We sell drive parts from a catalogue to small firms that build automated guided vehicles and light pallet trucks. They want a complete drive wheel: wheel, brushed DC motor, gearing and holding brake in one unit that bolts under the vehicle.

1. The wheel is 180 mm across and carries 500 kg.
2. Vehicles steer by running two units at different speeds, so the tyre scrubs. Allow a sideways force at the floor of half the wheel load.
3. The motor is rated 24 V, 750 W. The wheel gives 48 N m rated and 120 N m for 10 s, and reaches at least 4 km/h.
4. Runs at rated load last up to 30 minutes, with rests to cool down.
5. With the power off, the unit holds at least 120 N m at the wheel. One person with hand tools can free a dead vehicle to push it.
6. It mounts by four M10 screws, 100 mm apart in the direction of travel and 60 mm along the axle, against a flat face 210 mm above the floor.
7. Cables aside, it reaches no more than 150 mm along the axle to either side of that pattern's centre, and measures no more than 200 mm in the direction of travel.
8. It weighs no more than 20 kg.
9. The vehicle's controller limits current and needs no signals back. It has M6 studs for the motor and a keyed two-pole connector for a 24 V brake.
10. Floors are indoor and dusty. No grease may reach the floor or the brake.
11. Tyre and motor brushes can be changed with hand tools while the unit stays on the vehicle.
12. Some customers clip a light cover over the motor's free end. It needs four 4 mm holes round the outside, facing outwards, for nibs 1 mm deep.
13. We expect to sell 2,000 a year as a middle-priced product. Cost matters, but not ahead of load rating and brake.

## Design

**What the wheel has to survive**

500 kg is 4,905 N on the tyre. The harder case is turning on the spot: 2,450 N sideways at the floor, 90 mm below the axle, tips the wheel with 220 N m. Rated torque asks for 48/0.09 = 533 N of pull, and the peak for 1,333 N. At 3,000 rpm the motor gives 750/314 = 2.4 N m, so I need a reduction of a little over 20.

**Getting the motor through the wheel**

The mounting face is 30 mm above the tyre, so a motor of about 100 mm diameter can't lie over the wheel. Putting everything in a row along the axle fails too. The motor is about 180 mm long from nose to cap, the tread 77, the gear case 43 and the brake 42, which makes 342 mm against 300 allowed. So the wheel turns round the front of a stationary motor, with gears and brake on the far side. The unit then reaches 135 mm one way and 134 mm the other.

A single internal gear pair of 80 to 13 gives only 6.2 to 1: too fast, and about 15 N m. Two planetary stages would do it, but with three planets each they need six gears on bearings and two carriers. I use one countershaft above the axle. The motor's 13 teeth drive 53, and 14 teeth drive an internal ring of 80 in the wheel hub. With module 1.5 both pairs have a centre distance of 49.5 mm (13 + 53 = 80 − 14 = 66), so motor and wheel share one axis. The ratio is 23.3. At 90% efficiency that gives 2.4 × 23.3 × 0.9 = 50 N m and 4.4 km/h.

The brake's full hold of 157 N m puts 157/0.06 = 2,620 N on the ring's teeth. Over 18 mm of shared face, the countershaft's pinion sees about 2,620/(18 × 1.5 × 0.35) = 280 MPa in bending, which suits case-hardened 16MnCr5. The pinion overhangs its needle bearing by 20 mm on a span of 38.5, so the pinion loads that bearing with about 2,620/cos 20° × 58.5/38.5 = 4.2 kN, against a static rating of 14.6. The motor's pinion, 23.4 mm over its tips, passes through its own 25 mm bearing, so it can be cut in one piece with the shaft.

**Eighteen millimetres between bearings**

The wheel bearings have to go round the motor's front housing. I choose two thin-section bearings, 100 × 125 × 13. Ring gear on one side and seal on the other leave only 18 mm between their centres. Side scrub makes a couple of 2,450 × 90/18 = 12.3 kN, and the worse bearing's share of the weight adds 2.9. That is about 15 kN, or 17 with the tooth load of the peak torque on top, against a static rating of 18: the tightest margin in the unit. If the brake bites in such a turn, its 157 N m brings the load to 18. Laminated shims are peeled to fit, so that the motor bolts clamp the inner rings and the rim screws the outer ones.

Five M8 bolts hold the motor housing to the frame. Scrub and offset weight put 2,450 × 90 + 4,905 × 14 = 289 N m on that joint, or about 2 × 289/(5 × 0.0305) = 3.8 kN on the worst bolt. A properly tightened M8 holds several times that.

The frame is a fork open toward the motor, so the wheel can leave sideways. Scrub and weight tip it about its rear screws with 2,450 × 0.21 + 4,905 × 0.029 = 657 N m, so the front pads, 60 mm further on, take 10.9 kN. That bends the arms with 10,900 × 0.0405 = 440 N m where the rear pads end. The flat of the arms alone, there 64 mm wide and 15.5 thick, has a section modulus of 2,560 mm³, which gives about 170 MPa without counting the ribs. That rules out a common aluminium casting and suits ductile iron, sand cast, with draft on its walls and stock on pads and seats. Each fork tip also has an M5 hole.

The gearbox cover sees less and is gravity die cast in A356. The rear shield repeats well enough to be die cast in A380, and the end cap is moulded in PBT. Shafts, hubs and spacers are turned. At 2,000 a year flat brake plates are laser cut, while small brass, copper and steel clips are stamped.

**A closed 24 V motor**

Four ferrite magnets surround a 72 mm armature with a 0.6 mm air gap. The steel shell is also the magnetic return path. Each pole sends about 1.2 mWb, half of it each way, through a wall 4.25 thick and 84 long, at 1.7 T. That is as thin as I want it.

Four brushes of 10 × 12.5 mm share 39 A in pairs, about 16 A/cm². The motor loses 24 × 39 − 750 = 190 W and has no vents, because of the dust. Gears and brake coil add about 100 W. In 30 minutes that is 520 kJ in all. Spread through 16 kg of mostly iron, it is a rise of about 70 K if none escapes, though the armature will run hotter.

Two 6 mm² leads end in M6 lugs. Inside, crimped tags are screwed to brass posts, so nothing is soldered. A clamp on the shield squeezes a rubber grommet on both leads, which keeps a pull off the posts. No cable goes to anything that turns.

**Stopping without current**

A brake at the wheel would need over 120 N m. On the motor shaft, ahead of the gears, a twenty-third of that is enough. Six springs press an armature plate on a lined disc with 370 N, and a 24 V coil pulls it off across 0.2 mm. Two faces at a friction of 0.35 and a mean radius of 26 mm give 6.7 N m, or 157 N m at the wheel. Springs of 325 N would give 138, but only 118 if friction drops to 0.30, and a parked vehicle could then roll away. With 370 N, linings worn by 0.5 mm still leave 350 N, and at 0.30 that holds 2 × 0.30 × 0.026 × 350 × 23.3 = 127 N m.

Shims under the spacers come out in steps of 0.1 mm as the linings wear, before the gap passes 0.4 mm. At that gap the coil, with about 700 ampere-turns when hot, still drives 0.85 mWb through the armature plate. On poles of 680 and 1,360 mm² that pulls with about 600 N, well above the springs. For pushing a dead vehicle, two plugs come out of the brake's back and two M4 × 30 screws draw the armature off.

Lip seals stand between grease and floor, between grease and motor, and between grease and brake. A rubber band closes the brake's gap.

**What wears, and how it comes off**

I could pour the tread straight on the ring gear hub and save a piece, but each worn tyre would then take gear and bearings with it. So the tread is polyurethane rubber on a separate iron rim. The rim slides on a 150 mm pilot and is held by four M5 screws of class 12.9. Their 42 kN of clamping holds 0.15 × 42,000 × 0.07 = 440 N m by friction, and two dowels back them up.

The hub with its bearings goes on the motor first, and the motor is bolted to the frame from inside the gear case. The bolt heads end 1.5 mm short of the first gear, so they must go in before the countershaft. Then come cover and brake, and the tyre last.

The leads leave the motor upwards, and the wheel seal leaves only about 6 mm there. For a tyre change the lugs are therefore undone at the controller, the end cap and lead clamp come off, and the leads are laid along the axle, so that the rim can pass over them. The rim then needs about 175 mm of free travel. Brushes come out radially with the cap off and one screw undone each; the top one needs the clamp off too.

**Against the brief**

- Wheel and load: 180 mm, met. 500 kg with side scrub and peak torque together puts about 17 kN on an 18 kN bearing, with next to nothing in reserve for kerbs and nothing for braking in a turn. This stays open: the pair needs a higher rating or a wider spacing, and its life under frequent scrub has to be worked out.
- Motor and torque: 24 V, 750 W. 50 N m rated by calculation. The peak needs 5.7 N m from the motor, and 100 A should give about 6. Both to be tested.
- Speed: 4.4 km/h by calculation against 4, if the motor keeps 3,000 rpm at rated load; to be measured.
- 30-minute runs: to be tested, with the armature's temperature as the doubt. Most of the 190 W arises in its 2 kg, so its own rise has to be worked out first. If the insulation can't take it, the motor needs a bigger armature.
- Holding: met by calculation, with 157 N m, and 127 if friction drops to 0.30 on worn linings. It has to be tested with bedded linings, and the coil's lift with a hot coil and a gap of 0.4 mm. Hand release: met, but its two screws aren't part of the unit. They come in its box and have to be kept on the vehicle.
- Mounting: M10 on 100 × 60 at 210 mm, met.
- Size: 135 and 134 mm along the axle against 150, 180 mm in the direction of travel against 200, met.
- Mass: planned at 16 kg. A cautious sum of the pieces comes nearer 18, against 20 allowed, so it is to be weighed.
- Connections: M6 lugs, met. The keyed two-pole plug has a 4.2 mm pitch, and the buyer has to say whether that fits the controller.
- Dust and grease: sealed at each shaft, to be tested.
- Service: brushes met. The tyre is met only if the vehicle leaves those 175 mm free at the side, which the buyer has yet to confirm, and at the price of undoing the leads and opening the cap.
- Cover holes: four tabs under the cap screws, with 4 mm holes and 1.3 mm of depth for the 1 mm nibs, met.
- Price: not costed; it needs quotes for 2,000 a year before release. The ring gear hub and the two large bearings will weigh most.

design.py (build123d, millimetres) builds the pieces and their assembly, and ends with product, the parts list, where each made piece names the folder of its shop programs. Its other words: bodies: what moves as one, the first standing still; joins: how the copies of a body hold; joints: a tree, each at 0 in the pose drawn; stops: copies that meet at the end of a range; couples: gears, screws, belts and cables; rolls: how it runs on the floor; springs: their two ends; cables: drawn only; order: each copy with the way it comes from, and how far; show: about six seconds of the product at work; stands: false if it is held, hung or bolted down; mounted: what a wall, door or bench holds; along: threaded on before the wire is fixed; part_of: the larger machine; in_place: wound, tied or threaded where it sits; carries: the load of its use; yearly: how many are made in a year; spec: the ratings, loads, sizes and flows of such a product; drives: what moves each axis; tools: tool points with their payload. Part 1 of 3:

FILE: design.py
"""AGV drive wheel unit: 180 mm wheel, 24 V 750 W brushed motor, two-stage gear, spring-applied brake.

Pieces are drawn with z along the axle toward the motor cap and y up; z = 0 lies midway between the mounting holes.
A name that ends in _Z is a station on the axle. A profile lists (diameter, station) or (diameter, station, chamfer).
"""
from functools import cache
from math import acos, cos, degrees, hypot, pi, radians, sin, tan

from build123d import *


DRAFT = 1.1
POCKET_DRAFT = 2
LEAD_IN = 0.5
K5, N7 = 0.01, -0.02  # tight seats of bearings: on a shaft, in a bore
CLEAR = {3: 3.4, 4: 4.5, 5: 5.5, 6: 6.6, 8: 9}
QUARTERS = (0, 90, 180, 270)

# Wheel
WHEEL_D, TREAD_Z, TREAD_EDGE_R, TREAD_LEAN = 180, (-39.5, 37.5), 3, 1.5
RIM_D, RIM_Z, RIM_CIRCLE, RIM_SINK_D = 158, (-40, 38), 140, 9
KEY_GROOVE_D, KEY_GROOVE_W, KEY_GROOVE_Z = 156.4, 4, range(-31, 30, 14)
RIM_M, RIM_SEAT_Z, RIM_THREAD = 5, 28.5, 10.5
RIM_DOWEL_R, RIM_DOWEL_ANGLES = 69, (45, 225)
LARGE_DOWEL, LARGE_DOWEL_DEPTH, LARGE_DOWEL_HOLE = (6, 16), 9, (6.2, 9)  # the wide hole clocks a piece and leaves the radial load to its pilot
WHEEL_HUB_Z, WHEEL_COLLAR_Z = (-48, 17), -40.5
PILOT_D, PILOT_PLAY, PILOT_MOUTH, HUB_WAIST_D, HUB_WAIST_Z = 150, 0.04, 3, 144, (-24, -4)  # H7/g6
WHEEL_POSE = 6

# Bearings and seals: bore, outside, width
WHEEL_BEARING, COUNTER_BEARING, COVER_BEARING = (100, 125, 13), (17, 30, 18), (15, 32, 9)
FRONT_BEARING, REAR_BEARING = (25, 37, 7), (12, 24, 6)
WHEEL_SEAL, HOUSING_SEAL, MOTOR_SEAL, COVER_SEAL = (110, 125, 12), (135, 150, 7), (25, 35, 7), (16, 28, 7)
WHEEL_BEARING_Z, WHEEL_SHOULDER_Z, SPACER_W = (-15, 3), (WHEEL_HUB_Z[1], 19), 5
INNER_ABUTMENT, OUTER_ABUTMENT = (WHEEL_BEARING[0] + 0.2, 107), (118, WHEEL_BEARING[1] - 0.2)
WHEEL_SHIM_T = WHEEL_HUB_Z[1] - WHEEL_BEARING_Z[1] - WHEEL_BEARING[2]  # peeled until its stack of rings stands 0.01 to 0.04 proud
SLEEVE_SEAT_D = HOUSING_SEAL[0] - 1
COUNTER_BEARING_Z, COVER_BEARING_Z, FRONT_BEARING_Z, REAR_BEARING_Z, COVER_SEAL_Z = -56.5, -88, -36, 123, -89

# Gears
MODULE, PRESSURE_ANGLE, SHIFT, BACKLASH = 1.5, 20, 0.3, 0.06
MOTOR_TEETH, GEAR_TEETH, PINION_TEETH, RING_TEETH, SPLINE_TEETH = 13, 53, 14, 80, 20
FIRST_RATIO, SECOND_RATIO = GEAR_TEETH / MOTOR_TEETH, RING_TEETH / PINION_TEETH
CENTRES = MODULE * (MOTOR_TEETH + GEAR_TEETH) / 2
COUNTER_AT = (0, CENTRES)
MOTOR_PINION_Z, GEAR_Z, GEAR_HUB_Z = (-79.5, -64.5), (-78, -64.5), (-79, -64.5)
PINION_Z, RING_Z = (-34.5, -16), (-34, -15)
RING_BORE = 118.5
RING_ROOT_H = MODULE / 4  # the ring's tip clearance, filled by one arc: its hardened teeth have a full round root
GEAR_BORE, GEAR_KEY, GEAR_KEY_FLOOR, GEAR_KEYWAY_TOP = 16, (5, 12), 5, 10.3
ABUTMENT_D = 20  # what turns with the countershaft touches only the inner rings of its bearings

# Fork; heights are above the axle
PAD_Y, DECK_Y, PAD_STEP_Y, PAD_ROOT_R = 120, 112, 108, 3.05
FORK_HALF, PAD_HALF, OPENING_HALF, RIB_HALF = 66.5, 64, 37.5, 57
FORK_Z, REAR_PAD_Z, FRONT_PAD_Z = (-70, 49), (-51, -10.5), 17.5
OPENING_R, OPENING_FLARE_Z = 29, 0
MOUNT_PITCH, MOUNT_M, MOUNT_SINK_D = (100, 60), 10, 11.5
TIP_HOLE_PITCH, TIP_HOLE_Y, TIP_M, TIP_THREAD = 92, 110, 5, 7
RIB_EDGE = [(80, -36), (101.5, 43), (102.5, FORK_Z[1])]  # height, station
ARM_UNDERSIDE = [(94.5, -40), (100, 42), (102.5, FORK_Z[1])]
WHEEL_ROOM = [(0, -49), (164, -49), (187, -42), (187, -30), (0, -30)]

# Gear case
FLANGE_D, FLANGE_Z, PARTING_Z = 147, (-56, -49), -53
UPPER_LOBE_R, LOWER_LOBE_R, WAIST_R, CASE_WALL = 61, 46, 14, 7
JOINT_Z, GASKET_T, COVER_Z, BRAKE_SEAT_Z, BRAKE_SEAT_D = -77, 0.5, -88, -92, 88
COVER_FACE_Z = JOINT_Z - GASKET_T
UPPER_SCREW_R, UPPER_SCREW_ANGLES, UPPER_SEAT_Z = 55, (-30, 33, 90, 147, 210), -87
LOWER_SCREW_R, LOWER_SCREW_ANGLES, LOWER_SEAT_Z = 41, (226, 314), -81.5
COVER_M, COVER_THREAD, SPOT_FACE_D, SCREW_BOSS_R = 5, 10, 12.7, 6
PRY_NOTCH = (2, 3.5)  # at the top of the joint: depth, length
CASE_FLOOR_Z, BEARING_BOSS_D, BEARING_BOSS_Z, BEARING_NOSE_D, BEARING_NOSE_Z = -56.5, 44, -61, 48, -36
COVER_FLOOR_Z, COVER_BOSS_Z, COVER_BOSS_D, BRAKE_BOSS_D, COVER_SHAFT_BORE = -83, -80, 42, 10, 20
NOTCH_BOSS_R = 10  # in the cover: the wall between the grease and the notches of the lower screws
BRAKE_PILOT_H, BRAKE_PILOT_PLAY = 2, 0.3
DOWEL, DOWEL_DEPTH, DOWEL_ANGLES = (4, 12), 7, (0, 180)
TRACK_Z, TRACK_BORE, PINION_BORE = -41, 121, 26.5
STAR_CORE_D, STAR_D, STAR_RIB_W, MOTOR_FACE_Z = 66, 107, 15, WHEEL_BEARING_Z[0]
SPIGOT_D, BOLT_R, BOLT_ANGLES, BOLT_M, BOLT_SEAT_Z, BOLT_SEAT_D = 44, 30.5, range(54, 360, 72), 8, -53, 14
MOTOR_DOWEL_AT = (0, -43)

# Motor
SHELL_D, SHELL_Z = 104, (21, 105)
SHELL_BORE, SHELL_SEAT_D, SHELL_SEAT_L = 95.5, 97, 6.5  # the wall is the magnets' yoke; the seat takes the rear shield
NOSE_Z, END_WALL_Z, FRONT_BORE, COLLAR_Z, BOLT_THREAD = -45, 3, 80, 31, 12
TIE_R, TIE_ANGLE, TIE_M, TIE_THREAD, TIE_LENGTH, TIE_END_Z = 45, 45, 5, 10, 100, 113
ARMATURE_D, ARMATURE_Z, ARMATURE_BORE, SLOTS, AIR_GAP = 72, (22, 92), 20, 25, 0.6
MAGNET_ARC = 68
COMMUTATOR_D, COMMUTATOR_Z, COMMUTATOR_BORE, RISER = 32, (103, 121.5), 15, (38, 2.5)
SHAFT_Z = (-117, 129)
SHIELD_Z, SHIELD_FACE_Z, SHIELD_HUB_Z, SHIELD_LEG_W, SHIELD_WINDOW_D = (99, 131.5), 107.5, REAR_BEARING_Z, 14, (39, 79)
SHIELD_FLOOR_Z = SHIELD_Z[1] - 2  # the two brush links cross under it
TIMING_PIN, TIMING_PIN_Z, TIMING_NOTCH = (3, 10), 102, (3.2, 5)  # sets the brushes to the magnets
WAVE_WASHER, COVER_WAVE_WASHER = (19, 23.5, 1), (26, 31.5, 1)  # each takes up 0.4 either way; drawn flat at its fitted height
CARRIER_T, CARRIER_D, CARRIER_RING_D, CARRIER_BORE, CARRIER_ARM_W, CARRIER_SCREW_R = 2.5, 75, 62.4, 35, 31, 28
CARRIER_Z, CARRIER_BOSS_W = SHIELD_HUB_Z - CARRIER_T, 7
BRUSH_W, BRUSH_H, BRUSH_BACK_R, BRUSH_WEAR = 10, 12.5, 32, 6  # IEC 60136, 10 x 12.5 x 16
PIGTAIL_D, PIGTAIL_R, PIGTAIL_SLOT_W = 2.4, 29.5, 3.6
HOLDER_T, HOLDER_BEND_R, HOLDER_PLAY, HOLDER_R, HOLDER_FEET = 0.61, 0.6, 0.15, (17.5, 35.5), (-15.2, 12)
HOLDER_W, HOLDER_H, HOLDER_CHEEK = BRUSH_W + HOLDER_PLAY, BRUSH_H + HOLDER_PLAY, (38.7, 2, 10.5)  # cheek: end, lower and upper edge
RIVET_D, RIVET_HOLE, RIVET_AT = 2, 2.1, [(26.5, -9), (32.5, 9)]
POST_AT, POST_D, POST_SHANK_D, POST_HOLE, POST_PROUD, POST_M = (25.5, 10.7), 8, 6, 6.4, 0.6, 4
POST_KNURL = 0.15  # straight, pressed this deep into the shank; its crests pass the holder's hole and bite into the carrier
LEAD_TAG, LINK_TAG = (1, 5.6, 12, 0.5), (0.8, 4, 10, 1.5)  # thickness, barrel, length from the eye, height of the barrel's axis
RED_TAG_ANGLE, BLACK_TAG_ANGLE, LINK_TAG_ANGLES, LINK_D = 82, 135, (168, 168, 243, 243), 3.2
BRUSH_CAP_T, BRUSH_CAP_BEND_R, BRUSH_CAP_R, BRUSH_CAP_W, BRUSH_CAP_LEG, BRUSH_CAP_EYE = 0.91, 0.8, (32.5, 38), 9.8, 15, (4.3, 8.4)
BRUSH_SPRING = dict(wire=0.55, outer=9, active_coils=6, free_length=26, fitted_length=BRUSH_CAP_R[1] - BRUSH_BACK_R)

# End cap and what it carries
CAP_D, CAP_END_Z, CAP_WALL, CAP_FLANGE_D, FLUTE_W, NUT_HOLE_D = 85, 134, 2, 103.5, 11.2, 10.6
CAP_FLANGE_Z = SHIELD_FACE_Z + CAP_WALL
OUTLET_W, OUTLET_Y, OUTLET_Z, OUTLET_BLEND_R = 34, 47, 122, 1
CLAMP_W, CLAMP_Y, CLAMP_L, CLAMP_PLAY = 28, (40.5, 48.5), 11, 0.15
CLAMP_SCREW_AT, CLAMP_SEAT_Z, CLAMP_SINK_D = (0, sum(CLAMP_Y) / 2), 114, 5.8
GROMMET_W, GROMMET_LIP, GROMMET_SQUEEZE, GROMMET_HOLE = 7.2, 1.1, 0.8, 4.6
LEAD_D, LEAD_PITCH, LEAD_Z = 5.2, 17.5, 112.5
POST_Z = (LEAD_Z + LEAD_TAG[0] / 2, SHIELD_HUB_Z + POST_PROUD)
TAB_ANGLE, TAB_W, TAB_T, TAB_BEND_R, TAB_R, TAB_HOLE_D, TAB_HOLE_Z, CAP_M = 60, 10.5, 0.91, 1, 52.4, 4, 99.5, 3

# Brake
BRAKE_D, BRAKE_L, BAND_D, BAND_BORE, BAND_LAP, END_PLATE_T = 85, 25.5, 91, 83, 2.5, 6
BAND_SQUEEZE = (0.9, 1.4)  # on the bore and on the width
LINING, DISC_T, BRAKE_PLATE_D, BRAKE_PLATE_T, BRAKE_GAP = (42, 62, 1.5), 2.8, 80, 4.5, 0.2
BRAKE_BORE, BRAKE_PLATE_BORE, END_PLATE_BORE, COIL_POCKET = 26, 27, 38, (40, 62, 18)
BRAKE_CIRCLE, BRAKE_M, BRAKE_THREAD, BRAKE_MOUNT_THREAD, BRAKE_HEAD_SINK, COUNTERSINK_D = 72, 4, 11, 8.2, (8, 4), 9.4
BRAKE_MOUNT_ANGLES, BRAKE_SPACER_ANGLES, BRAKE_SPRINGS = (30, 150, 270), (90, 210, 330), 6
BRAKE_SPACER_D, BRAKE_NOTCH_W, SPRING_POCKET, BRAKE_LEAD = 8, 8.3, (7, 16), (4.5, 14, -15)  # lead: hole, depth, angle
LINING_BOND, BRAKE_SHIM, SPACER_SINK = 0.05, (4.1, 8, 0.5), (8.1, 2)  # the shims set the gap, and come out one by one as the linings wear
LEAD_CHANNEL_R, RELEASE_ANGLES = 31.5, (105, 285)
BRAKE_SPRING = dict(wire=1, outer=6.5, active_coils=9, free_length=25.3, fitted_length=SPRING_POCKET[1] + BRAKE_GAP)
HUB_BORE, HUB_NOSE_D, HUB_Z, HUB_TEETH_Z = 14, 24, (-114, -95), (-102.5, -95)
HUB_KEY, HUB_KEY_FLOOR, HUB_KEYWAY_TOP = (5, 16), 4, 9.3
CIRCLIP_GROOVE = (13.4, 1.1)  # DIN 471, 14 mm shaft
END_PLATE_Z = BRAKE_SEAT_Z - END_PLATE_T
BRAKE_STACK = 2 * (LINING[2] + LINING_BOND) + DISC_T + BRAKE_PLATE_T + BRAKE_GAP
BRAKE_SPACER_L = BRAKE_STACK + SPACER_SINK[1] - BRAKE_SHIM[2]
BRAKE_PILOT_D, BRAKE_PILOT_Z = END_PLATE_BORE - BRAKE_PILOT_PLAY, BRAKE_SEAT_Z - BRAKE_PILOT_H
POLE_Z = END_PLATE_Z - BRAKE_STACK
BAND_W = BRAKE_STACK + BAND_LAP + BAND_SQUEEZE[1]


def polar(radius, angle, centre=(0, 0)):
    return centre[0] + radius * cos(radians(angle)), centre[1] + radius * sin(radians(angle))


def beside(angle, along, across):
    """A place given along and across the ray at an angle."""
    return polar(across, angle + 90, polar(along, angle))


def tip_d(count, shift=0.0):
    return MODULE * (count + 2 + 2 * shift)


UPPER_SCREWS = [polar(UPPER_SCREW_R, a, COUNTER_AT) for a in UPPER_SCREW_ANGLES]
LOWER_SCREWS = [polar(LOWER_SCREW_R, a) for a in LOWER_SCREW_ANGLES]
DOWELS = [polar(UPPER_SCREW_R, a, COUNTER_AT) for a in DOWEL_ANGLES]
BOLTS = [polar(BOLT_R, a) for a in BOLT_ANGLES]
RIM_SCREWS = [polar(RIM_CIRCLE / 2, a) for a in QUARTERS]
RIM_DOWELS = [polar(RIM_DOWEL_R, a) for a in RIM_DOWEL_ANGLES]
TIE_RODS = [polar(TIE_R, TIE_ANGLE + a) for a in QUARTERS]
CAP_SCREWS = [polar(TIE_R, TAB_ANGLE + a) for a in QUARTERS]
CARRIER_SCREWS = [polar(CARRIER_SCREW_R, TIE_ANGLE + a) for a in QUARTERS]
RIVETS = [beside(a, *at) for a in QUARTERS for at in RIVET_AT]
POSTS = [beside(a, *POST_AT) for a in QUARTERS]
HOLDER_HOLES = [(size, (x, -y)) for size, (x, y) in (*((RIVET_HOLE, at) for at in RIVET_AT), (POST_HOLE, POST_AT))]  # the holder hangs under the carrier
BRAKE_MOUNTS = [polar(BRAKE_CIRCLE / 2, a) for a in BRAKE_MOUNT_ANGLES]
BRAKE_SPACERS = [polar(BRAKE_CIRCLE / 2, a) for a in BRAKE_SPACER_ANGLES]
SPRING_POCKETS = [polar(BRAKE_CIRCLE / 2, 360 * k / BRAKE_SPRINGS) for k in range(BRAKE_SPRINGS)]
RELEASE_HOLES = [polar(BRAKE_CIRCLE / 2, a) for a in RELEASE_ANGLES]
LEAD_CHANNEL = polar(LEAD_CHANNEL_R, BRAKE_LEAD[2])
PRY_NOTCH_AT = (0, CENTRES + UPPER_LOBE_R - PRY_NOTCH[0] + SPOT_FACE_D / 2)

RIM_PROFILE = [
    (PILOT_D, RIM_Z[0], PILOT_MOUTH), (RIM_D, RIM_Z[0], 0.3), (RIM_D, RIM_Z[1], 0.5), (WHEEL_SEAL[1], RIM_Z[1], 0.8),
    (WHEEL_SEAL[1], WHEEL_SHOULDER_Z[1]), (OUTER_ABUTMENT[0], WHEEL_SHOULDER_Z[1]), (OUTER_ABUTMENT[0], WHEEL_SHOULDER_Z[0]), (PILOT_D, WHEEL_SHOULDER_Z[0])]
WHEEL_HUB_PROFILE = [
    (HOUSING_SEAL[1], WHEEL_HUB_Z[0], 0.8), (RIM_D, WHEEL_HUB_Z[0], 1), (RIM_D, WHEEL_COLLAR_Z, 0.3), (PILOT_D - PILOT_PLAY, WHEEL_COLLAR_Z, PILOT_MOUTH),
    (PILOT_D - PILOT_PLAY, HUB_WAIST_Z[0] - 5), (HUB_WAIST_D, HUB_WAIST_Z[0]), (HUB_WAIST_D, HUB_WAIST_Z[1]), (PILOT_D - PILOT_PLAY, HUB_WAIST_Z[1] + 5),
    (PILOT_D - PILOT_PLAY, WHEEL_HUB_Z[1], 1), (WHEEL_BEARING[1] + N7, WHEEL_HUB_Z[1], LEAD_IN), (WHEEL_BEARING[1] + N7, RING_Z[1]),
    (RING_BORE, RING_Z[1], LEAD_IN), (RING_BORE, RING_Z[0], LEAD_IN), (138, RING_Z[0]), (142, TRACK_Z), (HOUSING_SEAL[1], TRACK_Z)]
GEAR_PROFILE = [
    (GEAR_BORE, GEAR_HUB_Z[0], 0.3), (ABUTMENT_D, GEAR_HUB_Z[0]), (ABUTMENT_D + 4, GEAR_Z[0]), (tip_d(GEAR_TEETH, -SHIFT), GEAR_Z[0], LEAD_IN),
    (tip_d(GEAR_TEETH, -SHIFT), GEAR_Z[1], LEAD_IN), (GEAR_BORE, GEAR_Z[1], LEAD_IN)]
COUNTER_SHOULDER_Z = COUNTER_BEARING_Z + COUNTER_BEARING[2]
COUNTERSHAFT_PROFILE = [
    (0, COVER_BEARING_Z), (COVER_BEARING[0] + K5, COVER_BEARING_Z, 0.8), (COVER_BEARING[0] + K5, GEAR_HUB_Z[0] + 0.2),
    (GEAR_BORE + 0.025, GEAR_HUB_Z[0] + 1.2), (GEAR_BORE + 0.025, GEAR_HUB_Z[1] + 0.5), (COUNTER_BEARING[0] + K5, GEAR_HUB_Z[1] + 2),
    (COUNTER_BEARING[0] + K5, COUNTER_SHOULDER_Z), (ABUTMENT_D + 1, COUNTER_SHOULDER_Z), (ABUTMENT_D + 1, PINION_Z[0] - 2),
    (tip_d(PINION_TEETH, SHIFT), PINION_Z[0]), (tip_d(PINION_TEETH, SHIFT), PINION_Z[1], 0.8), (0, PINION_Z[1])]
MOTOR_SHAFT_PROFILE = [
    (0, SHAFT_Z[0]), (HUB_BORE - 0.02, SHAFT_Z[0], LEAD_IN), (HUB_BORE - 0.02, HUB_Z[1]), (COVER_SEAL[0], HUB_Z[1], 0.3),
    (COVER_SEAL[0], MOTOR_PINION_Z[0]), (tip_d(MOTOR_TEETH, SHIFT), MOTOR_PINION_Z[0], 0.8), (tip_d(MOTOR_TEETH, SHIFT), MOTOR_PINION_Z[1]),
    (16.5, MOTOR_PINION_Z[1] + 3.5), (16.5, NOSE_Z - 4.5), (FRONT_BEARING[0] + K5, NOSE_Z - 0.5), (FRONT_BEARING[0] + K5, FRONT_BEARING_Z + FRONT_BEARING[2]),
    (28, FRONT_BEARING_Z + FRONT_BEARING[2]), (28, -24), (24, -22), (24, ARMATURE_Z[0]), (ARMATURE_BORE + 0.04, ARMATURE_Z[0]),
    (ARMATURE_BORE + 0.04, COMMUTATOR_Z[0], 0.8), (COMMUTATOR_BORE + 0.03, COMMUTATOR_Z[0]), (COMMUTATOR_BORE + 0.03, REAR_BEARING_Z, 0.3),
    (REAR_BEARING[0] + K5, REAR_BEARING_Z), (REAR_BEARING[0] + K5, SHAFT_Z[1], LEAD_IN), (0, SHAFT_Z[1])]
FRONT_HOUSING_PROFILE = [
    (MOTOR_SEAL[1], NOSE_Z, LEAD_IN), (SPIGOT_D - 0.03, NOSE_Z, 1), (SPIGOT_D - 0.03, MOTOR_FACE_Z), (WHEEL_BEARING[0] - 0.02, MOTOR_FACE_Z, 1),
    (WHEEL_BEARING[0] - 0.02, WHEEL_SHOULDER_Z[0]), (WHEEL_SEAL[0], WHEEL_SHOULDER_Z[0], 1), (WHEEL_SEAL[0], COLLAR_Z, 1.5),
    (SHELL_D + 0.2, COLLAR_Z, LEAD_IN), (SHELL_D + 0.2, SHELL_Z[0]), (FRONT_BORE, SHELL_Z[0], LEAD_IN), (FRONT_BORE, END_WALL_Z, 2),
    (FRONT_BEARING[1] + 1, END_WALL_Z, 1), (FRONT_BEARING[1] + 1, -27), (FRONT_BEARING[1], -28), (FRONT_BEARING[1], FRONT_BEARING_Z),
    (33, FRONT_BEARING_Z), (33, NOSE_Z + MOTOR_SEAL[2]), (MOTOR_SEAL[1], NOSE_Z + MOTOR_SEAL[2])]
COVER_SEAT_Z = COVER_BEARING_Z - COVER_WAVE_WASHER[2]
REAR_SEAT_Z = REAR_BEARING_Z + REAR_BEARING[2] + WAVE_WASHER[2]
BRAKE_BODY_PROFILE = [
    (BRAKE_BORE, -BRAKE_L, LEAD_IN), (BRAKE_D, -BRAKE_L, 0.8), (BRAKE_D, -BAND_LAP), (BAND_BORE, -BAND_LAP), (BAND_BORE, 0, 0.3), (BRAKE_BORE, 0, LEAD_IN)]
HUB_PROFILE = [
    (HUB_BORE, HUB_Z[0], 0.3), (HUB_NOSE_D, HUB_Z[0], 1), (HUB_NOSE_D, HUB_TEETH_Z[0]), (tip_d(SPLINE_TEETH), HUB_TEETH_Z[0], LEAD_IN),
    (tip_d(SPLINE_TEETH), HUB_Z[1], LEAD_IN), (HUB_BORE, HUB_Z[1], 0.3)]
POST_PROFILE = [
    (POST_M, POST_Z[0]), (POST_D, POST_Z[0], 0.3), (POST_D, CARRIER_Z - HOLDER_T), (POST_SHANK_D + 0.08, CARRIER_Z - HOLDER_T),
    (POST_SHANK_D + 0.08, POST_Z[1], 0.2), (POST_M, POST_Z[1])]


# ---- Sketches and features that several pieces share

def chamfered(profile):
    """The corners (diameter, station) of a closed profile, with its chamfers cut."""
    corners = []
    for k, (d, z, *size) in enumerate(profile):
        for other in (profile[k - 1], profile[(k + 1) % len(profile)]) if size else ():
            share = size[0] / hypot((other[0] - d) / 2, other[1] - z)
            corners.append((d + (other[0] - d) * share, z + (other[1] - z) * share))
        if not size:
            corners.append((d, z))
    return corners


def half_section(profile):
    with BuildSketch(Plane.XZ) as section:
        Polygon(*[(d / 2, z) for d, z in chamfered(profile)], align=None)
    return section.sketch


def ring_profile(bore, outside, width, edge=0.0):
    size = (edge,) if edge else ()
    return [(bore, 0, *size), (outside, 0, *size), (outside, width, *size), (bore, width, *size)]


def turned(profile):
    with BuildPart() as piece:
        revolve(half_section(profile), Axis.Z)
    return piece.part


def station(z):
    return Plane.XY.offset(z)


def discs(places, d, z=0.0):
    with BuildSketch(station(z)) as sketch:
        with Locations(*places):
            Circle(d / 2)
    return sketch.sketch


def holes(places, d, start, end):
    """Cuts holes along the axle, from one station to another, in the piece being built."""
    extrude(discs(places, d, start), end - start, mode=Mode.SUBTRACT)


def narrowed(face, inset, z):
    """An outline of lines and arcs, drawn in all round and moved to a station."""
    edges = list(face.outer_wire().order_edges())
    turning = sum((edge @ (k / 4)).cross(edge @ ((k + 1) / 4)).Z for edge in edges for k in range(4))
    up, lift = Vector(0, 0, turning).normalized(), Vector(0, 0, z - face.center().Z)

    def shifted(at, before, after):
        return at + lift + up.cross(before + after) * inset / (1 + before.dot(after))

    if len(edges) == 1:
        return Face(Wire([Edge.make_circle(edges[0].radius - inset, Plane(edges[0].arc_center + lift))]))
    ends = [shifted(edge @ 0, edges[k - 1] % 1, edge % 0) for k, edge in enumerate(edges)]
    return Face(Wire([Edge.make_line(a, b) if edge.geom_type == GeomType.LINE else Edge.make_three_point_arc(a, shifted(edge @ 0.5, edge % 0.5, edge % 0.5), b)
                      for edge, a, b in zip(edges, ends, ends[1:] + ends[:1])]))


def drafted(sketch, end, angle=DRAFT, edge=0.0):
    """A sketch drawn out along the axle to a station, narrowing by its draft angle; edge rounds the far end."""
    foot = sketch.faces()[0]
    start = foot.center().Z
    with BuildPart() as prism:
        loft([narrowed(foot, 0, start), narrowed(foot, abs(end - start) * tan(radians(angle)), end)], ruled=True)
        if edge:
            fillet(faces_at(prism, end).edges(), edge)
    return prism.part


def tooth_outline(count, shift, thinning, inner_d, outer_d, round_root=True, crown=0.0):
    """Involute teeth, one of them on +x; crown is the height of an arc that rounds each tip."""
    alpha = radians(PRESSURE_ANGLE)
    base_r = MODULE * count / 2 * cos(alpha)
    pitch_half = (pi / 2 + 2 * shift * tan(alpha) - thinning / MODULE) / count
    foot_r = max(base_r, inner_d / 2 + (0.35 * MODULE if round_root else 0))
    radii = [foot_r + (outer_d / 2 - crown - foot_r) * k / 4 for k in range(5)]
    flank = [(r, degrees(pitch_half + tan(alpha) - alpha - tan(acos(base_r / r)) + acos(base_r / r))) for r in radii]
    pitch = 360 / count
    with BuildLine(mode=Mode.PRIVATE) as tooth:
        rising = Spline(*[polar(r, -half) for r, half in flank])
        falling = Spline(*[polar(r, half) for r, half in reversed(flank)])
        ThreePointArc(rising @ 1, (outer_d / 2, 0), falling @ 0)
        ThreePointArc(falling @ 1, polar(inner_d / 2, pitch / 2), polar(foot_r, pitch - flank[0][1]))
    return Face(Wire([edge.rotate(Axis.Z, k * pitch) for k in range(count) for edge in tooth.edges()]))


def tooth_gaps(count, shift, z):
    """What the hob takes from a blank."""
    tip = tip_d(count, shift)
    with BuildSketch(station(z)) as gaps:
        Circle(tip / 2 + 1)
        add(tooth_outline(count, shift, BACKLASH, tip - 4.5 * MODULE, tip + 0.2), mode=Mode.SUBTRACT)
    return gaps.sketch


def ring_teeth():
    return tooth_outline(RING_TEETH, SHIFT, -BACKLASH, RING_BORE - 0.4, tip_d(RING_TEETH, SHIFT) + 2 * RING_ROOT_H, round_root=False, crown=RING_ROOT_H)


def disc_teeth():
    return tooth_outline(SPLINE_TEETH, 0, -BACKLASH, MODULE * (SPLINE_TEETH - 1), tip_d(SPLINE_TEETH) + 0.6, round_root=False)


def hub_keyway(width, top, z):
    with BuildSketch(station(z)) as keyway:
        Rectangle(top, width, align=(Align.MIN, Align.CENTER))
    return keyway.sketch


def key_seat(width, length, floor, middle):
    with BuildSketch(Plane.YZ.offset(floor)) as seat:
        with Locations((0, middle)):
            SlotOverall(length, width, rotation=90)
    return seat.sketch


def faces_at(piece, z):
    return piece.faces().filter_by(Plane.XY).filter_by_position(Axis.Z, z - 0.1, z + 0.1)


def corners_of(sketch):
    """The vertices at which a sketch's outline has a kink."""
    ends = [(edge @ end, edge % end) for edge in sketch.edges() for end in (0, 1)]
    kinks = []
    for vertex in sketch.vertices():
        first, second = [way for at, way in ends if hypot(at.X - vertex.X, at.Y - vertex.Y) < 1e-4]
        if abs(first.dot(second)) < 0.999:
            kinks.append(vertex)
    return kinks


def lobes(lower_r, upper_r):
    with BuildSketch() as pair:
        with Locations(Rot(0, 0, 90)):
            Circle(lower_r)
        with Locations(Location(COUNTER_AT, -90)):
            Circle(upper_r)
    return pair.sketch


def case_outline(z=0.0, inset=0.0):
    """The pear shape of the gear case: one lobe round each shaft."""
    with BuildSketch(station(z)) as outline:
        add(lobes(LOWER_LOBE_R - inset, UPPER_LOBE_R - inset))
        fillet(corners_of(outline), WAIST_R + inset)
    return outline.sketch


def case_room(z=0.0, lower_boss_r=SCREW_BOSS_R):
    """The inside of the gear case, with a boss at each screw and dowel."""
    with BuildSketch(station(z)) as room:
        add(lobes(LOWER_LOBE_R - CASE_WALL, UPPER_LOBE_R - CASE_WALL))
        with Locations(*UPPER_SCREWS, *DOWELS):
            Circle(SCREW_BOSS_R, mode=Mode.SUBTRACT)
        with Locations(*LOWER_SCREWS):
            Circle(lower_boss_r, mode=Mode.SUBTRACT)
        fillet(corners_of(room), 4)
    return room.sketch


# ---- Housing and cover

def below_line(line, radius, x):
    """Side view of the space under an arm of the fork, on the plane at x."""
    (root_y, root_z), (tip_y, tip_z) = line[0], line[-1]
    with BuildSketch(Plane.YZ.offset(x)) as space:
        Polygon((-90, FLANGE_Z[1]), (root_y - 2.4 * (root_z - FLANGE_Z[1]), FLANGE_Z[1]), *line, (tip_y + 1, tip_z + 6), (-90, tip_z + 6), align=None)
        fillet([v for v in space.vertices() if v.X > 0 and v.Y <= root_z], radius)
    return space.sketch


@cache
def housing_casting(stock=0.0):
    """The housing as cast, parted in its flange; stock lies on the faces that are machined."""
    parting, top = PARTING_Z, PAD_Y + 2 + stock
    with BuildPart() as casting:
        with BuildSketch(station(parting), mode=Mode.PRIVATE) as front:
            Circle(FLANGE_D / 2)
            Rectangle(2 * FORK_HALF, top, align=(Align.CENTER, Align.MIN))
            fillet([v for v in corners_of(front) if v.Y < DECK_Y], 50)
        add(drafted(front.sketch, FORK_Z[1] + stock))
        extrude(below_line(RIB_EDGE, 6, -FLANGE_D), 2 * FLANGE_D, dir=(1, 0, 0), mode=Mode.SUBTRACT)
        with BuildPart(mode=Mode.SUBTRACT) as between_ribs:
            extrude(below_line(ARM_UNDERSIDE, 6, -RIB_HALF), 2 * RIB_HALF, dir=(1, 0, 0))
            draft(between_ribs.faces().filter_by(Plane.YZ), station(FLANGE_Z[1]), -DRAFT)
        revolve(half_section(WHEEL_ROOM), Axis.Z, mode=Mode.SUBTRACT)

        # the opening between the arms
        with BuildSketch(Plane.XZ.offset(-ARM_UNDERSIDE[0][0] + 4)) as opening:
            centre = (0, REAR_PAD_Z[0] + OPENING_R)
            with BuildLine():
                bow = ThreePointArc(polar(OPENING_R, 198, centre), polar(OPENING_R, 270, centre), polar(OPENING_R, 342, centre))
                side = [(OPENING_HALF - 0.6, OPENING_FLARE_Z), (OPENING_HALF + 0.6, FORK_Z[1] + 10)]
                Polyline(bow @ 1, *side, *[(-x, z) for x, z in reversed(side)], bow @ 0)
            make_face()
            fillet([v for v in opening.vertices() if abs(v.Y - OPENING_FLARE_Z) < 0.1], 60)
        extrude(amount=-40, mode=Mode.SUBTRACT)

        # the back of the fork and the gear case
        with BuildPart() as back:
            with BuildSketch(station(parting)) as flange:
                Circle(FLANGE_D / 2 + 0.2)
                side = [(FORK_HALF + 1.5, 0), (FORK_HALF + 1.5, 42), (FORK_HALF + 34, top + 30)]
                Polygon(*side, *[(-x, y) for x, y in reversed(side)], align=None)
                fillet([v for v in corners_of(flange) if v.Y < DECK_Y], 40)
            extrude(amount=FLANGE_Z[0] - parting)
            with BuildSketch(station(parting), mode=Mode.PRIVATE) as shoulders:
                side = [(UPPER_LOBE_R - 6, 32), (FORK_HALF + 14, top + 10)]
                Polygon(*side, *[(-x, y) for x, y in reversed(side)], align=None)
            add(drafted(shoulders.sketch, FORK_Z[0]))
            add(drafted(case_outline(parting, -0.45), JOINT_Z - stock))
            fillet(faces_at(back, FLANGE_Z[0])[0].inner_wires().edges(), 3)
            fillet(faces_at(back, FLANGE_Z[0])[0].outer_wire().edges(), 2.8)
            add(drafted(front.sketch, JOINT_Z - 10), mode=Mode.INTERSECT)
        add(drafted(case_room(JOINT_Z - stock), CASE_FLOOR_Z, POCKET_DRAFT), mode=Mode.SUBTRACT)
        add(drafted(discs([COUNTER_AT], BEARING_BOSS_D, CASE_FLOOR_Z), BEARING_BOSS_Z - stock, POCKET_DRAFT))
        fillet(faces_at(casting, CASE_FLOOR_Z).edges(), 3)

        # the seat of the seal's sleeve, the ribbed boss that carries the motor, and the nose round the pinion's bearing
        track = SLEEVE_SEAT_D + 2 * stock
        revolve(half_section([(0, FLANGE_Z[1]), (track + stock / 4, FLANGE_Z[1]), (track, TRACK_Z, LEAD_IN), (0, TRACK_Z)]), Axis.Z)
        with BuildSketch(station(TRACK_Z), mode=Mode.PRIVATE) as relief:
            Circle(TRACK_BORE / 2)
            Polygon((0, 0), *[polar(FLANGE_D, a) for a in BOLT_ANGLES[:2]], align=None, mode=Mode.SUBTRACT)
            fillet(corners_of(relief), 3)
        add(drafted(relief.sketch, FLANGE_Z[1], POCKET_DRAFT), mode=Mode.SUBTRACT)
        with BuildSketch(station(FLANGE_Z[1]), mode=Mode.PRIVATE) as star:
            Circle(STAR_CORE_D / 2 + 1)
            for angle in BOLT_ANGLES:
                with Locations(Rot(0, 0, angle)):
                    RectangleRounded(STAR_D / 2 + 1, STAR_RIB_W + 2, 4, align=(Align.MIN, Align.CENTER))
            fillet(corners_of(star), 4)
        add(drafted(star.sketch, MOTOR_FACE_Z + stock, POCKET_DRAFT))
        fillet([edge for edge in faces_at(casting, FLANGE_Z[1]).edges() if hypot((edge @ 0.5).X, (edge @ 0.5).Y) < TRACK_BORE / 2], 2.5)
        with BuildSketch(station(TRACK_Z), mode=Mode.PRIVATE) as nose:
            with Locations(Location(COUNTER_AT, 90)):
                Circle(BEARING_NOSE_D / 2)
            Circle(SLEEVE_SEAT_D / 2 - 0.6 + stock, mode=Mode.INTERSECT)
            fillet(corners_of(nose), 4)
        add(drafted(nose.sketch, BEARING_NOSE_Z))
    return casting.part


def make_main_housing():
    with BuildPart() as housing:
        add(housing_casting())

        # four pads, raised from the deck
        split(bisect_by=Plane.XZ.offset(-PAD_Y), keep=Keep.TOP)
        with BuildSketch(Plane.YZ):
            for start, end in ((FORK_Z[0] - 10, REAR_PAD_Z[0]), (REAR_PAD_Z[1], FRONT_PAD_Z)):
                with Locations((DECK_Y, start)):
                    RectangleRounded(20, end - start, PAD_ROOT_R, align=(Align.MIN, Align.MIN))
        extrude(amount=FLANGE_D, both=True, mode=Mode.SUBTRACT)
        with BuildSketch():
            with Locations((0, DECK_Y)):
                RectangleRounded(2 * OPENING_HALF, 20, PAD_ROOT_R, align=(Align.CENTER, Align.MIN))
        extrude(amount=FORK_Z[0], mode=Mode.SUBTRACT)
        with BuildSketch(Plane.XZ.offset(-PAD_STEP_Y)):
            with Locations((-PAD_HALF - 10, FRONT_PAD_Z - 6.35), (PAD_HALF + 10, FRONT_PAD_Z - 6.35)):
                RectangleRounded(20, 60, 6.35, align=(Align.CENTER, Align.MIN))
        extrude(amount=-20, mode=Mode.SUBTRACT)

        # vehicle face: four M10 on 100 x 60; an M5 in each tip
        with Locations(Plane((0, PAD_Y, 0), x_dir=(1, 0, 0), z_dir=(0, 1, 0))):
            with GridLocations(*MOUNT_PITCH, 2, 2):
                CounterSinkHole(MOUNT_M / 2, MOUNT_SINK_D / 2, 30, counter_sink_angle=90)
        holes([(side * TIP_HOLE_PITCH / 2, TIP_HOLE_Y) for side in (-1, 1)], TIP_M, FORK_Z[1], FORK_Z[1] - TIP_THREAD)

        # seats of the countershaft and the motor
        with Locations(COUNTER_AT):
            add(turned([(0, BEARING_BOSS_Z), (COUNTER_BEARING[1] + 2 * LEAD_IN, BEARING_BOSS_Z), (COUNTER_BEARING[1], BEARING_BOSS_Z + LEAD_IN),
                        (COUNTER_BEARING[1], COUNTER_SHOULDER_Z), (PINION_BORE, COUNTER_SHOULDER_Z), (PINION_BORE, BEARING_NOSE_Z), (0, BEARING_NOSE_Z)]), mode=Mode.SUBTRACT)
        revolve(half_section([(0, BEARING_BOSS_Z), (SPIGOT_D, BEARING_BOSS_Z), (SPIGOT_D, MOTOR_FACE_Z - LEAD_IN),
                              (SPIGOT_D + 2 * LEAD_IN, MOTOR_FACE_Z), (0, MOTOR_FACE_Z)]), Axis.Z, mode=Mode.SUBTRACT)
        holes(BOLTS, BOLT_SEAT_D, JOINT_Z, BOLT_SEAT_Z)
        holes(BOLTS, CLEAR[BOLT_M], BOLT_SEAT_Z, MOTOR_FACE_Z)
        holes([MOTOR_DOWEL_AT], LARGE_DOWEL_HOLE[0], MOTOR_FACE_Z, MOTOR_FACE_Z - LARGE_DOWEL_HOLE[1])
        holes(UPPER_SCREWS + LOWER_SCREWS, COVER_M, JOINT_Z, JOINT_Z + COVER_THREAD)
        holes(DOWELS, DOWEL[0] - 0.02, JOINT_Z, JOINT_Z + DOWEL_DEPTH)
    return housing.part


@cache
def cover_casting(stock=0.0):
    """The cover as cast; stock lies on the joint face and the brake's seat."""
    face = COVER_FACE_Z + stock
    with BuildPart() as casting:
        add(drafted(case_outline(face), COVER_Z, POCKET_DRAFT))
        fillet(casting.faces().sort_by(Axis.Z)[0].edges(), 1)
        with BuildSketch(station(COVER_Z), mode=Mode.PRIVATE) as seat:  # the brake's seat, and the boss that closes the bearing
            add(lobes(BRAKE_SEAT_D / 2, COVER_BOSS_D / 2))
            fillet(corners_of(seat), 8)
        add(drafted(seat.sketch, BRAKE_SEAT_Z - stock, POCKET_DRAFT))
        revolve(half_section([(0, BRAKE_SEAT_Z), (BRAKE_PILOT_D + 3 * stock, BRAKE_SEAT_Z),  # the brake's pilot
                              (BRAKE_PILOT_D + 2 * stock, BRAKE_PILOT_Z - stock, LEAD_IN), (0, BRAKE_PILOT_Z - stock)]), Axis.Z)
        add(drafted(case_room(face, NOTCH_BOSS_R), COVER_FLOOR_Z, 3), mode=Mode.SUBTRACT)
        with BuildSketch(station(COVER_FLOOR_Z), mode=Mode.PRIVATE) as boss:
            with Locations((0, CENTRES / 2)):
                SlotCenterToCenter(CENTRES, COVER_BOSS_D, rotation=90)
        add(drafted(boss.sketch, COVER_BOSS_Z, 3))
        fillet(faces_at(casting, COVER_FLOOR_Z).edges(), 2)
        add([drafted(pad, COVER_BOSS_Z, 10) for pad in discs(BRAKE_MOUNTS, BRAKE_BOSS_D, COVER_FLOOR_Z - 1).faces()])
    return casting.part


def make_gearbox_cover():
    with BuildPart() as cover:
        add(cover_casting())
        with Locations(COUNTER_AT):
            add(turned([(0, COVER_SEAT_Z), (COVER_BEARING[1], COVER_SEAT_Z),
                        (COVER_BEARING[1], COVER_BOSS_Z - LEAD_IN), (COVER_BEARING[1] + 2 * LEAD_IN, COVER_BOSS_Z), (0, COVER_BOSS_Z)]), mode=Mode.SUBTRACT)
        revolve(half_section([(0, BRAKE_PILOT_Z), (COVER_SHAFT_BORE, BRAKE_PILOT_Z), (COVER_SHAFT_BORE, COVER_SEAL_Z), (COVER_SEAL[1], COVER_SEAL_Z),
                              (COVER_SEAL[1], COVER_BOSS_Z - LEAD_IN), (COVER_SEAL[1] + 2 * LEAD_IN, COVER_BOSS_Z), (0, COVER_BOSS_Z)]), Axis.Z, mode=Mode.SUBTRACT)
        holes(UPPER_SCREWS, SPOT_FACE_D, BRAKE_SEAT_Z, UPPER_SEAT_Z)
        with BuildSketch(station(LOWER_SEAT_Z)):
            for angle in LOWER_SCREW_ANGLES:
                with Locations(polar(LOWER_SCREW_R + SPOT_FACE_D / 2, angle)):
                    SlotCenterToCenter(SPOT_FACE_D, SPOT_FACE_D, rotation=angle)
        extrude(amount=BRAKE_SEAT_Z - LOWER_SEAT_Z, mode=Mode.SUBTRACT)
        holes(UPPER_SCREWS + LOWER_SCREWS, CLEAR[COVER_M], COVER_Z, COVER_FACE_Z)
        holes(DOWELS, DOWEL[0] + 0.03, COVER_Z, COVER_FACE_Z)
        holes([PRY_NOTCH_AT], SPOT_FACE_D, COVER_FACE_Z, COVER_FACE_Z - PRY_NOTCH[1])
        holes(BRAKE_MOUNTS, BRAKE_M, BRAKE_SEAT_Z, BRAKE_SEAT_Z + BRAKE_MOUNT_THREAD)  # brake face: three blind M4 on a 72 circle
    return cover.part


def make_cover_gasket():
    with BuildPart() as gasket:
        with BuildSketch():
            add(case_outline())
            add(case_room(), mode=Mode.SUBTRACT)
        extrude(amount=GASKET_T)
        holes(UPPER_SCREWS + LOWER_SCREWS, CLEAR[COVER_M], 0, GASKET_T)
        holes(DOWELS, CLEAR[DOWEL[0]], 0, GASKET_T)
    return gasket.part


# ---- Gears and wheel

def make_countershaft():
    """Its needle bearing stands close behind the pinion: 20 of overhang on a span of 38.5."""
    with BuildPart() as shaft:
        revolve(half_section(COUNTERSHAFT_PROFILE), Axis.Z)
        extrude(tooth_gaps(PINION_TEETH, SHIFT, PINION_Z[1]), COUNTER_SHOULDER_Z - PINION_Z[1], mode=Mode.SUBTRACT)
        extrude(key_seat(*GEAR_KEY, GEAR_KEY_FLOOR, sum(GEAR_Z) / 2), GEAR_KEY[0], mode=Mode.SUBTRACT)
    return shaft.part


GEAR_SPACER_PROFILE = ring_profile(COUNTER_BEARING[0] + 0.1, ABUTMENT_D + 1, COUNTER_BEARING_Z - GEAR_Z[1], 0.3)


def make_gear_spacer():
    return turned(GEAR_SPACER_PROFILE)


def make_first_gear():
    with BuildPart() as gear:
        revolve(half_section(GEAR_PROFILE), Axis.Z)
        extrude(tooth_gaps(GEAR_TEETH, -SHIFT, GEAR_Z[0]), GEAR_Z[1] - GEAR_Z[0], mode=Mode.SUBTRACT)
        extrude(hub_keyway(GEAR_KEY[0], GEAR_KEYWAY_TOP, GEAR_HUB_Z[0]), GEAR_Z[1] - GEAR_HUB_Z[0], mode=Mode.SUBTRACT)
    return gear.part


def make_ring_gear_hub():
    """Runs on the wheel bearings and carries the rim."""
    face = WHEEL_HUB_Z[1]
    with BuildPart() as hub:
        revolve(half_section(WHEEL_HUB_PROFILE), Axis.Z)
        extrude(station(RING_Z[0]) * ring_teeth(), RING_Z[1] - RING_Z[0], mode=Mode.SUBTRACT)
        holes(RIM_SCREWS, RIM_M, face, face - RIM_THREAD)
        holes(RIM_DOWELS, LARGE_DOWEL[0] - 0.02, face, face - LARGE_DOWEL_DEPTH)
    return hub.part


def tread_keys():
    """Shallow grooves in the rim, which the tread fills."""
    return [Pos(0, 0, z) * turned(ring_profile(KEY_GROOVE_D, RIM_D + 2, KEY_GROOVE_W)) for z in KEY_GROOVE_Z]


def make_wheel_rim():
    """Slides off over the motor when its tread is worn."""
    face = WHEEL_HUB_Z[1]
    with BuildPart() as rim:
        revolve(half_section(RIM_PROFILE), Axis.Z)
        holes(RIM_SCREWS, RIM_SINK_D, RIM_Z[1], RIM_SEAT_Z)
        holes(RIM_SCREWS, CLEAR[RIM_M], RIM_SEAT_Z, face)
        holes(RIM_DOWELS, LARGE_DOWEL_HOLE[0], face, face + LARGE_DOWEL_HOLE[1])
        add(tread_keys(), mode=Mode.SUBTRACT)
    return rim.part


def make_tread():
    left, right = TREAD_Z
    with BuildPart() as tread:
        with BuildSketch(Plane.XZ) as section:
            Polygon((RIM_D / 2, left), (WHEEL_D / 2, left + TREAD_LEAN), (WHEEL_D / 2, right - TREAD_LEAN), (RIM_D / 2, right), align=None)
            fillet(section.vertices().group_by(Axis.X)[-1], TREAD_EDGE_R)
        revolve(axis=Axis.Z)
        add(tread_keys())
    return tread.part


SPACER_RIB_D = OUTER_ABUTMENT[0] - 1  # keeps the inner spacer within 0.5 of the axle until the journal picks it up
INNER_SPACER_PROFILE = [
    (INNER_ABUTMENT[0], 0, LEAD_IN), (INNER_ABUTMENT[1], 0), (INNER_ABUTMENT[1] + 2, 1), (SPACER_RIB_D, 1), (SPACER_RIB_D, SPACER_W - 1),
    (INNER_ABUTMENT[1] + 2, SPACER_W - 1), (INNER_ABUTMENT[1], SPACER_W), (INNER_ABUTMENT[0], SPACER_W, LEAD_IN)]
OUTER_SPACER_PROFILE = ring_profile(*OUTER_ABUTMENT, SPACER_W, LEAD_IN)


def make_inner_spacer():
    return turned(INNER_SPACER_PROFILE)


def make_outer_spacer():
    return turned(OUTER_SPACER_PROFILE)


# ---- Motor

def make_motor_front_housing():
    with BuildPart() as housing:
        revolve(half_section(FRONT_HOUSING_PROFILE), Axis.Z)
        holes(BOLTS, BOLT_M, MOTOR_FACE_Z, MOTOR_FACE_Z + BOLT_THREAD)
        holes(TIE_RODS, TIE_M, SHELL_Z[0], SHELL_Z[0] - TIE_THREAD)
        holes([MOTOR_DOWEL_AT], LARGE_DOWEL[0] - 0.02, MOTOR_FACE_Z, MOTOR_FACE_Z + LARGE_DOWEL_DEPTH)
    return housing.part


SHELL_L = SHELL_Z[1] - SHELL_Z[0]
SHELL_PROFILE = [
    (SHELL_BORE, 0, LEAD_IN), (SHELL_D, 0, LEAD_IN), (SHELL_D, SHELL_L, LEAD_IN), (SHELL_SEAT_D, SHELL_L, LEAD_IN),
    (SHELL_SEAT_D, SHELL_L - SHELL_SEAT_L), (SHELL_BORE, SHELL_L - SHELL_SEAT_L - LEAD_IN)]


def make_motor_shell():
    with BuildPart() as shell:
        revolve(half_section(SHELL_PROFILE), Axis.Z)
        with Locations((SHELL_D / 2, 0, SHELL_L)):
            Box(10, *TIMING_NOTCH, align=(Align.CENTER, Align.CENTER, Align.MAX), mode=Mode.SUBTRACT)
    return shell.part


def make_motor_shaft():
    groove_d, groove_w = CIRCLIP_GROOVE
    with BuildPart() as shaft:
        revolve(half_section(MOTOR_SHAFT_PROFILE), Axis.Z)
        with BuildSketch(station(HUB_Z[0])):
            Circle(HUB_BORE)
            Circle(groove_d / 2, mode=Mode.SUBTRACT)
        extrude(amount=-groove_w, mode=Mode.SUBTRACT)
        extrude(tooth_gaps(MOTOR_TEETH, SHIFT, MOTOR_PINION_Z[0]), MOTOR_PINION_Z[1] + 5 - MOTOR_PINION_Z[0], mode=Mode.SUBTRACT)
        extrude(key_seat(*HUB_KEY, HUB_KEY_FLOOR, sum(HUB_Z) / 2), HUB_KEY[0], mode=Mode.SUBTRACT)
    return shaft.part

def shield_profile(stock=0.0):
    """The rear shield's bell; stock, with its draft, lies on the spigot, the flange and the bearing seat."""
    front, back = SHIELD_Z
    spigot, seat = SHELL_SEAT_D - 0.05 + 2 * stock, REAR_BEARING[1] - 2 * stock
    edge = () if stock else (LEAD_IN,)
    return [(80.6, front), (spigot, front, *edge), (spigot + stock, SHELL_Z[1] - stock), (SHELL_D, SHELL_Z[1] - stock),
            (SHELL_D - 0.3, SHIELD_FACE_Z), (71.5, SHIELD_FACE_Z, 0.8), (70, back, 2), (21, back), (20.8, REAR_SEAT_Z - stock),
            (seat - 2 * stock, REAR_SEAT_Z - stock), (seat, SHIELD_HUB_Z, *edge), (30, SHIELD_HUB_Z), (31, SHIELD_FLOOR_Z, 0.8),
            (63, SHIELD_FLOOR_Z, 1), (65, SHELL_Z[1] - 1, 1), (80, SHELL_Z[1] - 1)]


@cache
def shield_casting(stock=0.0):
    with BuildPart() as casting:
        revolve(half_section(shield_profile(stock)), Axis.Z)
        with BuildSketch(station(SHIELD_Z[1]), mode=Mode.PRIVATE) as windows:  # the brushes are reached through these
            Circle(SHIELD_WINDOW_D[1] / 2 + 1)
            Circle(SHIELD_WINDOW_D[0] / 2, mode=Mode.SUBTRACT)
            for angle in (TIE_ANGLE, -TIE_ANGLE):
                Rectangle(SHELL_D, SHIELD_LEG_W - 2, rotation=angle, mode=Mode.SUBTRACT)
            fillet(corners_of(windows), 2.5)
        add([drafted(window, SHELL_Z[1] - 2, POCKET_DRAFT) for window in windows.sketch.faces()], mode=Mode.SUBTRACT)
        with BuildSketch(station(SHIELD_FLOOR_Z), mode=Mode.PRIVATE) as bosses:
            with PolarLocations(CARRIER_SCREW_R + 1.25, len(QUARTERS), TIE_ANGLE):
                SlotCenterToCenter(2.5, CARRIER_BOSS_W)
        add([drafted(boss, SHIELD_HUB_Z, 3) for boss in bosses.sketch.faces()])
    return casting.part


def make_rear_shield():
    with BuildPart() as shield:
        add(shield_casting())
        holes(TIE_RODS, CLEAR[TIE_M], SHIELD_Z[0], SHIELD_FACE_Z)
        holes([*CAP_SCREWS, CLAMP_SCREW_AT], CAP_M, SHIELD_Z[0], SHIELD_FACE_Z)
        holes(CARRIER_SCREWS, CAP_M, SHIELD_HUB_Z, SHIELD_Z[1])
        with BuildSketch(Plane.YZ):
            with Locations((0, TIMING_PIN_Z)):
                Circle(TIMING_PIN[0] / 2 - 0.01)
        extrude(amount=SHELL_D, mode=Mode.SUBTRACT)
    return shield.part


def cap_outline(z, inset=0.0):
    """The cap's barrel, with a flute for each dome nut and its neighbouring screw."""
    with BuildSketch(station(z)) as outline:
        Circle(CAP_D / 2 - inset)
        for quarter in QUARTERS:
            with BuildLine(mode=Mode.PRIVATE):
                middle = CenterArc((0, 0), TIE_R, quarter + TIE_ANGLE, TAB_ANGLE - TIE_ANGLE)
            SlotArc(middle, FLUTE_W + 2 * inset, mode=Mode.SUBTRACT)
        fillet(corners_of(outline), 4 - inset)
    return outline.sketch


def outlet_outline(z, inset=0.0):
    with BuildSketch(station(z)) as outline:
        RectangleRounded(OUTLET_W - 2 * inset, OUTLET_Y - inset, 1, align=(Align.CENTER, Align.MIN))
    return outline.sketch


def clamp_block(play=0.0):
    with BuildSketch(station(SHIELD_FACE_Z)) as outline:
        with Locations(CLAMP_SCREW_AT):
            RectangleRounded(CLAMP_W + 2 * play, CLAMP_Y[1] - CLAMP_Y[0] + 2 * play, 1 + play)
    return drafted(outline.sketch, SHIELD_FACE_Z + CLAMP_L + play, DRAFT / 2)


@cache
def cap_room():
    """The inside of the cap, and the notch for the lead clamp."""
    with BuildPart() as room:
        add(drafted(cap_outline(SHIELD_FACE_Z, CAP_WALL), CAP_END_Z - CAP_WALL))
        add(drafted(outlet_outline(SHIELD_FACE_Z, CAP_WALL), OUTLET_Z - CAP_WALL))
        add(clamp_block(CLAMP_PLAY))
    return room.part


def make_end_cap():
    with BuildPart() as cap:
        add(drafted(cap_outline(CAP_FLANGE_Z), CAP_END_Z, edge=0.6))
        add(drafted(outlet_outline(CAP_FLANGE_Z), OUTLET_Z))
        fillet([edge for edge in faces_at(cap, OUTLET_Z).edges() if edge.length > 10 and (edge @ 0.5).Y < CAP_D / 2], OUTLET_BLEND_R)
        add(drafted(discs([(0, 0)], CAP_FLANGE_D, SHIELD_FACE_Z), CAP_FLANGE_Z, POCKET_DRAFT, edge=0.6))
        add(cap_room(), mode=Mode.SUBTRACT)
        holes(TIE_RODS, NUT_HOLE_D, SHIELD_FACE_Z, CAP_FLANGE_Z)
        holes(CAP_SCREWS, CLEAR[CAP_M], SHIELD_FACE_Z, CAP_FLANGE_Z)
    return cap.part


def lead_arches(foot, y):
    """An arch over each lead, standing on the station foot, on the plane at height y."""
    with BuildSketch(Plane.XZ.offset(-y)) as arches:
        with Locations((-LEAD_PITCH / 2, LEAD_Z), (LEAD_PITCH / 2, LEAD_Z)):
            half, drop = GROMMET_W / 2, LEAD_Z - foot
            wide = half + drop * tan(radians(DRAFT))
            Circle(half)
            Polygon((-wide, -drop), (wide, -drop), (half, 0), (-half, 0), align=None)
    return arches.sketch


def make_lead_clamp():
    """Screwed to the rear shield, it squeezes the grommet on both leads; the cap's notch slides over it."""
    with BuildPart() as clamp:
        add(clamp_block())
        extrude(lead_arches(SHIELD_FACE_Z, CLAMP_Y[0]), CLAMP_Y[0] - CLAMP_Y[1], mode=Mode.SUBTRACT)
        add(drafted(discs([CLAMP_SCREW_AT], CLAMP_SINK_D, SHIELD_FACE_Z + CLAMP_L), CLAMP_SEAT_Z, DRAFT / 2), mode=Mode.SUBTRACT)
        holes([CLAMP_SCREW_AT], CLEAR[CAP_M], SHIELD_FACE_Z, CLAMP_SEAT_Z)
    return clamp.part


def make_lead_grommet():
    """A sleeve for each lead, and a lip behind the clamp that joins them."""
    with BuildPart() as grommet:
        extrude(lead_arches(SHIELD_FACE_Z - GROMMET_SQUEEZE, CLAMP_Y[0]), CLAMP_Y[0] - CLAMP_Y[1])
        with BuildSketch(Plane.XZ.offset(-CLAMP_Y[0])):
            with Locations((0, SHIELD_FACE_Z)):
                RectangleRounded(CLAMP_W - 1, CLAMP_L - 1, 1, align=(Align.CENTER, Align.MIN))
        extrude(amount=GROMMET_LIP)
        with BuildSketch(Plane.XZ):
            with Locations((-LEAD_PITCH / 2, LEAD_Z), (LEAD_PITCH / 2, LEAD_Z)):
                Circle(GROMMET_HOLE / 2)
        extrude(amount=-SHELL_D, mode=Mode.SUBTRACT)
    return grommet.part


def make_tab():
    """An angle tab: its foot lies under a cap screw at the origin, its leg along the motor shell."""
    inside, reach = TAB_R - TIE_R, CAP_FLANGE_Z - TAB_HOLE_Z
    with BuildPart() as tab:
        with BuildSketch(Plane.XZ) as section:
            Polygon((0, 0), (inside, 0), (inside, -reach), (inside + TAB_T, -reach), (inside + TAB_T, TAB_T), (0, TAB_T), align=None)
            fillet(section.vertices().sort_by_distance((inside, 0))[0], TAB_BEND_R)
            fillet(section.vertices().sort_by_distance((inside + TAB_T, TAB_T))[0], TAB_BEND_R + TAB_T)
        extrude(amount=TAB_W / 2, both=True)
        for face, hole in ((Plane.XY, CLEAR[CAP_M]), (Plane((inside, 0, -reach), z_dir=(1, 0, 0)), TAB_HOLE_D)):
            with BuildSketch(face):
                Circle(TAB_W / 2)
            extrude(amount=TAB_T)
            with BuildSketch(face):
                Circle(hole / 2)
            extrude(amount=TAB_T, mode=Mode.SUBTRACT)
    return tab.part


def make_brush_carrier():
    with BuildPart() as carrier:
        with BuildSketch() as outline:
            for angle in QUARTERS[:2]:
                Rectangle(SHELL_D, CARRIER_ARM_W, rotation=angle)
            Circle(CARRIER_D / 2, mode=Mode.INTERSECT)
            Circle(CARRIER_RING_D / 2)
            fillet(corners_of(outline), 2)
            with PolarLocations(PIGTAIL_R - BRUSH_WEAR - PIGTAIL_D / 2, len(QUARTERS)):  # the slot's end stops a worn brush
                SlotOverall(CARRIER_D / 2, PIGTAIL_SLOT_W, align=(Align.MIN, Align.CENTER), mode=Mode.SUBTRACT)
            Circle(CARRIER_BORE / 2, mode=Mode.SUBTRACT)
        extrude(amount=CARRIER_T)
        holes(CARRIER_SCREWS, CLEAR[CAP_M], 0, CARRIER_T)
        holes(RIVETS, RIVET_HOLE, 0, CARRIER_T)
        holes(POSTS, POST_SHANK_D, 0, CARRIER_T)
    return carrier.part
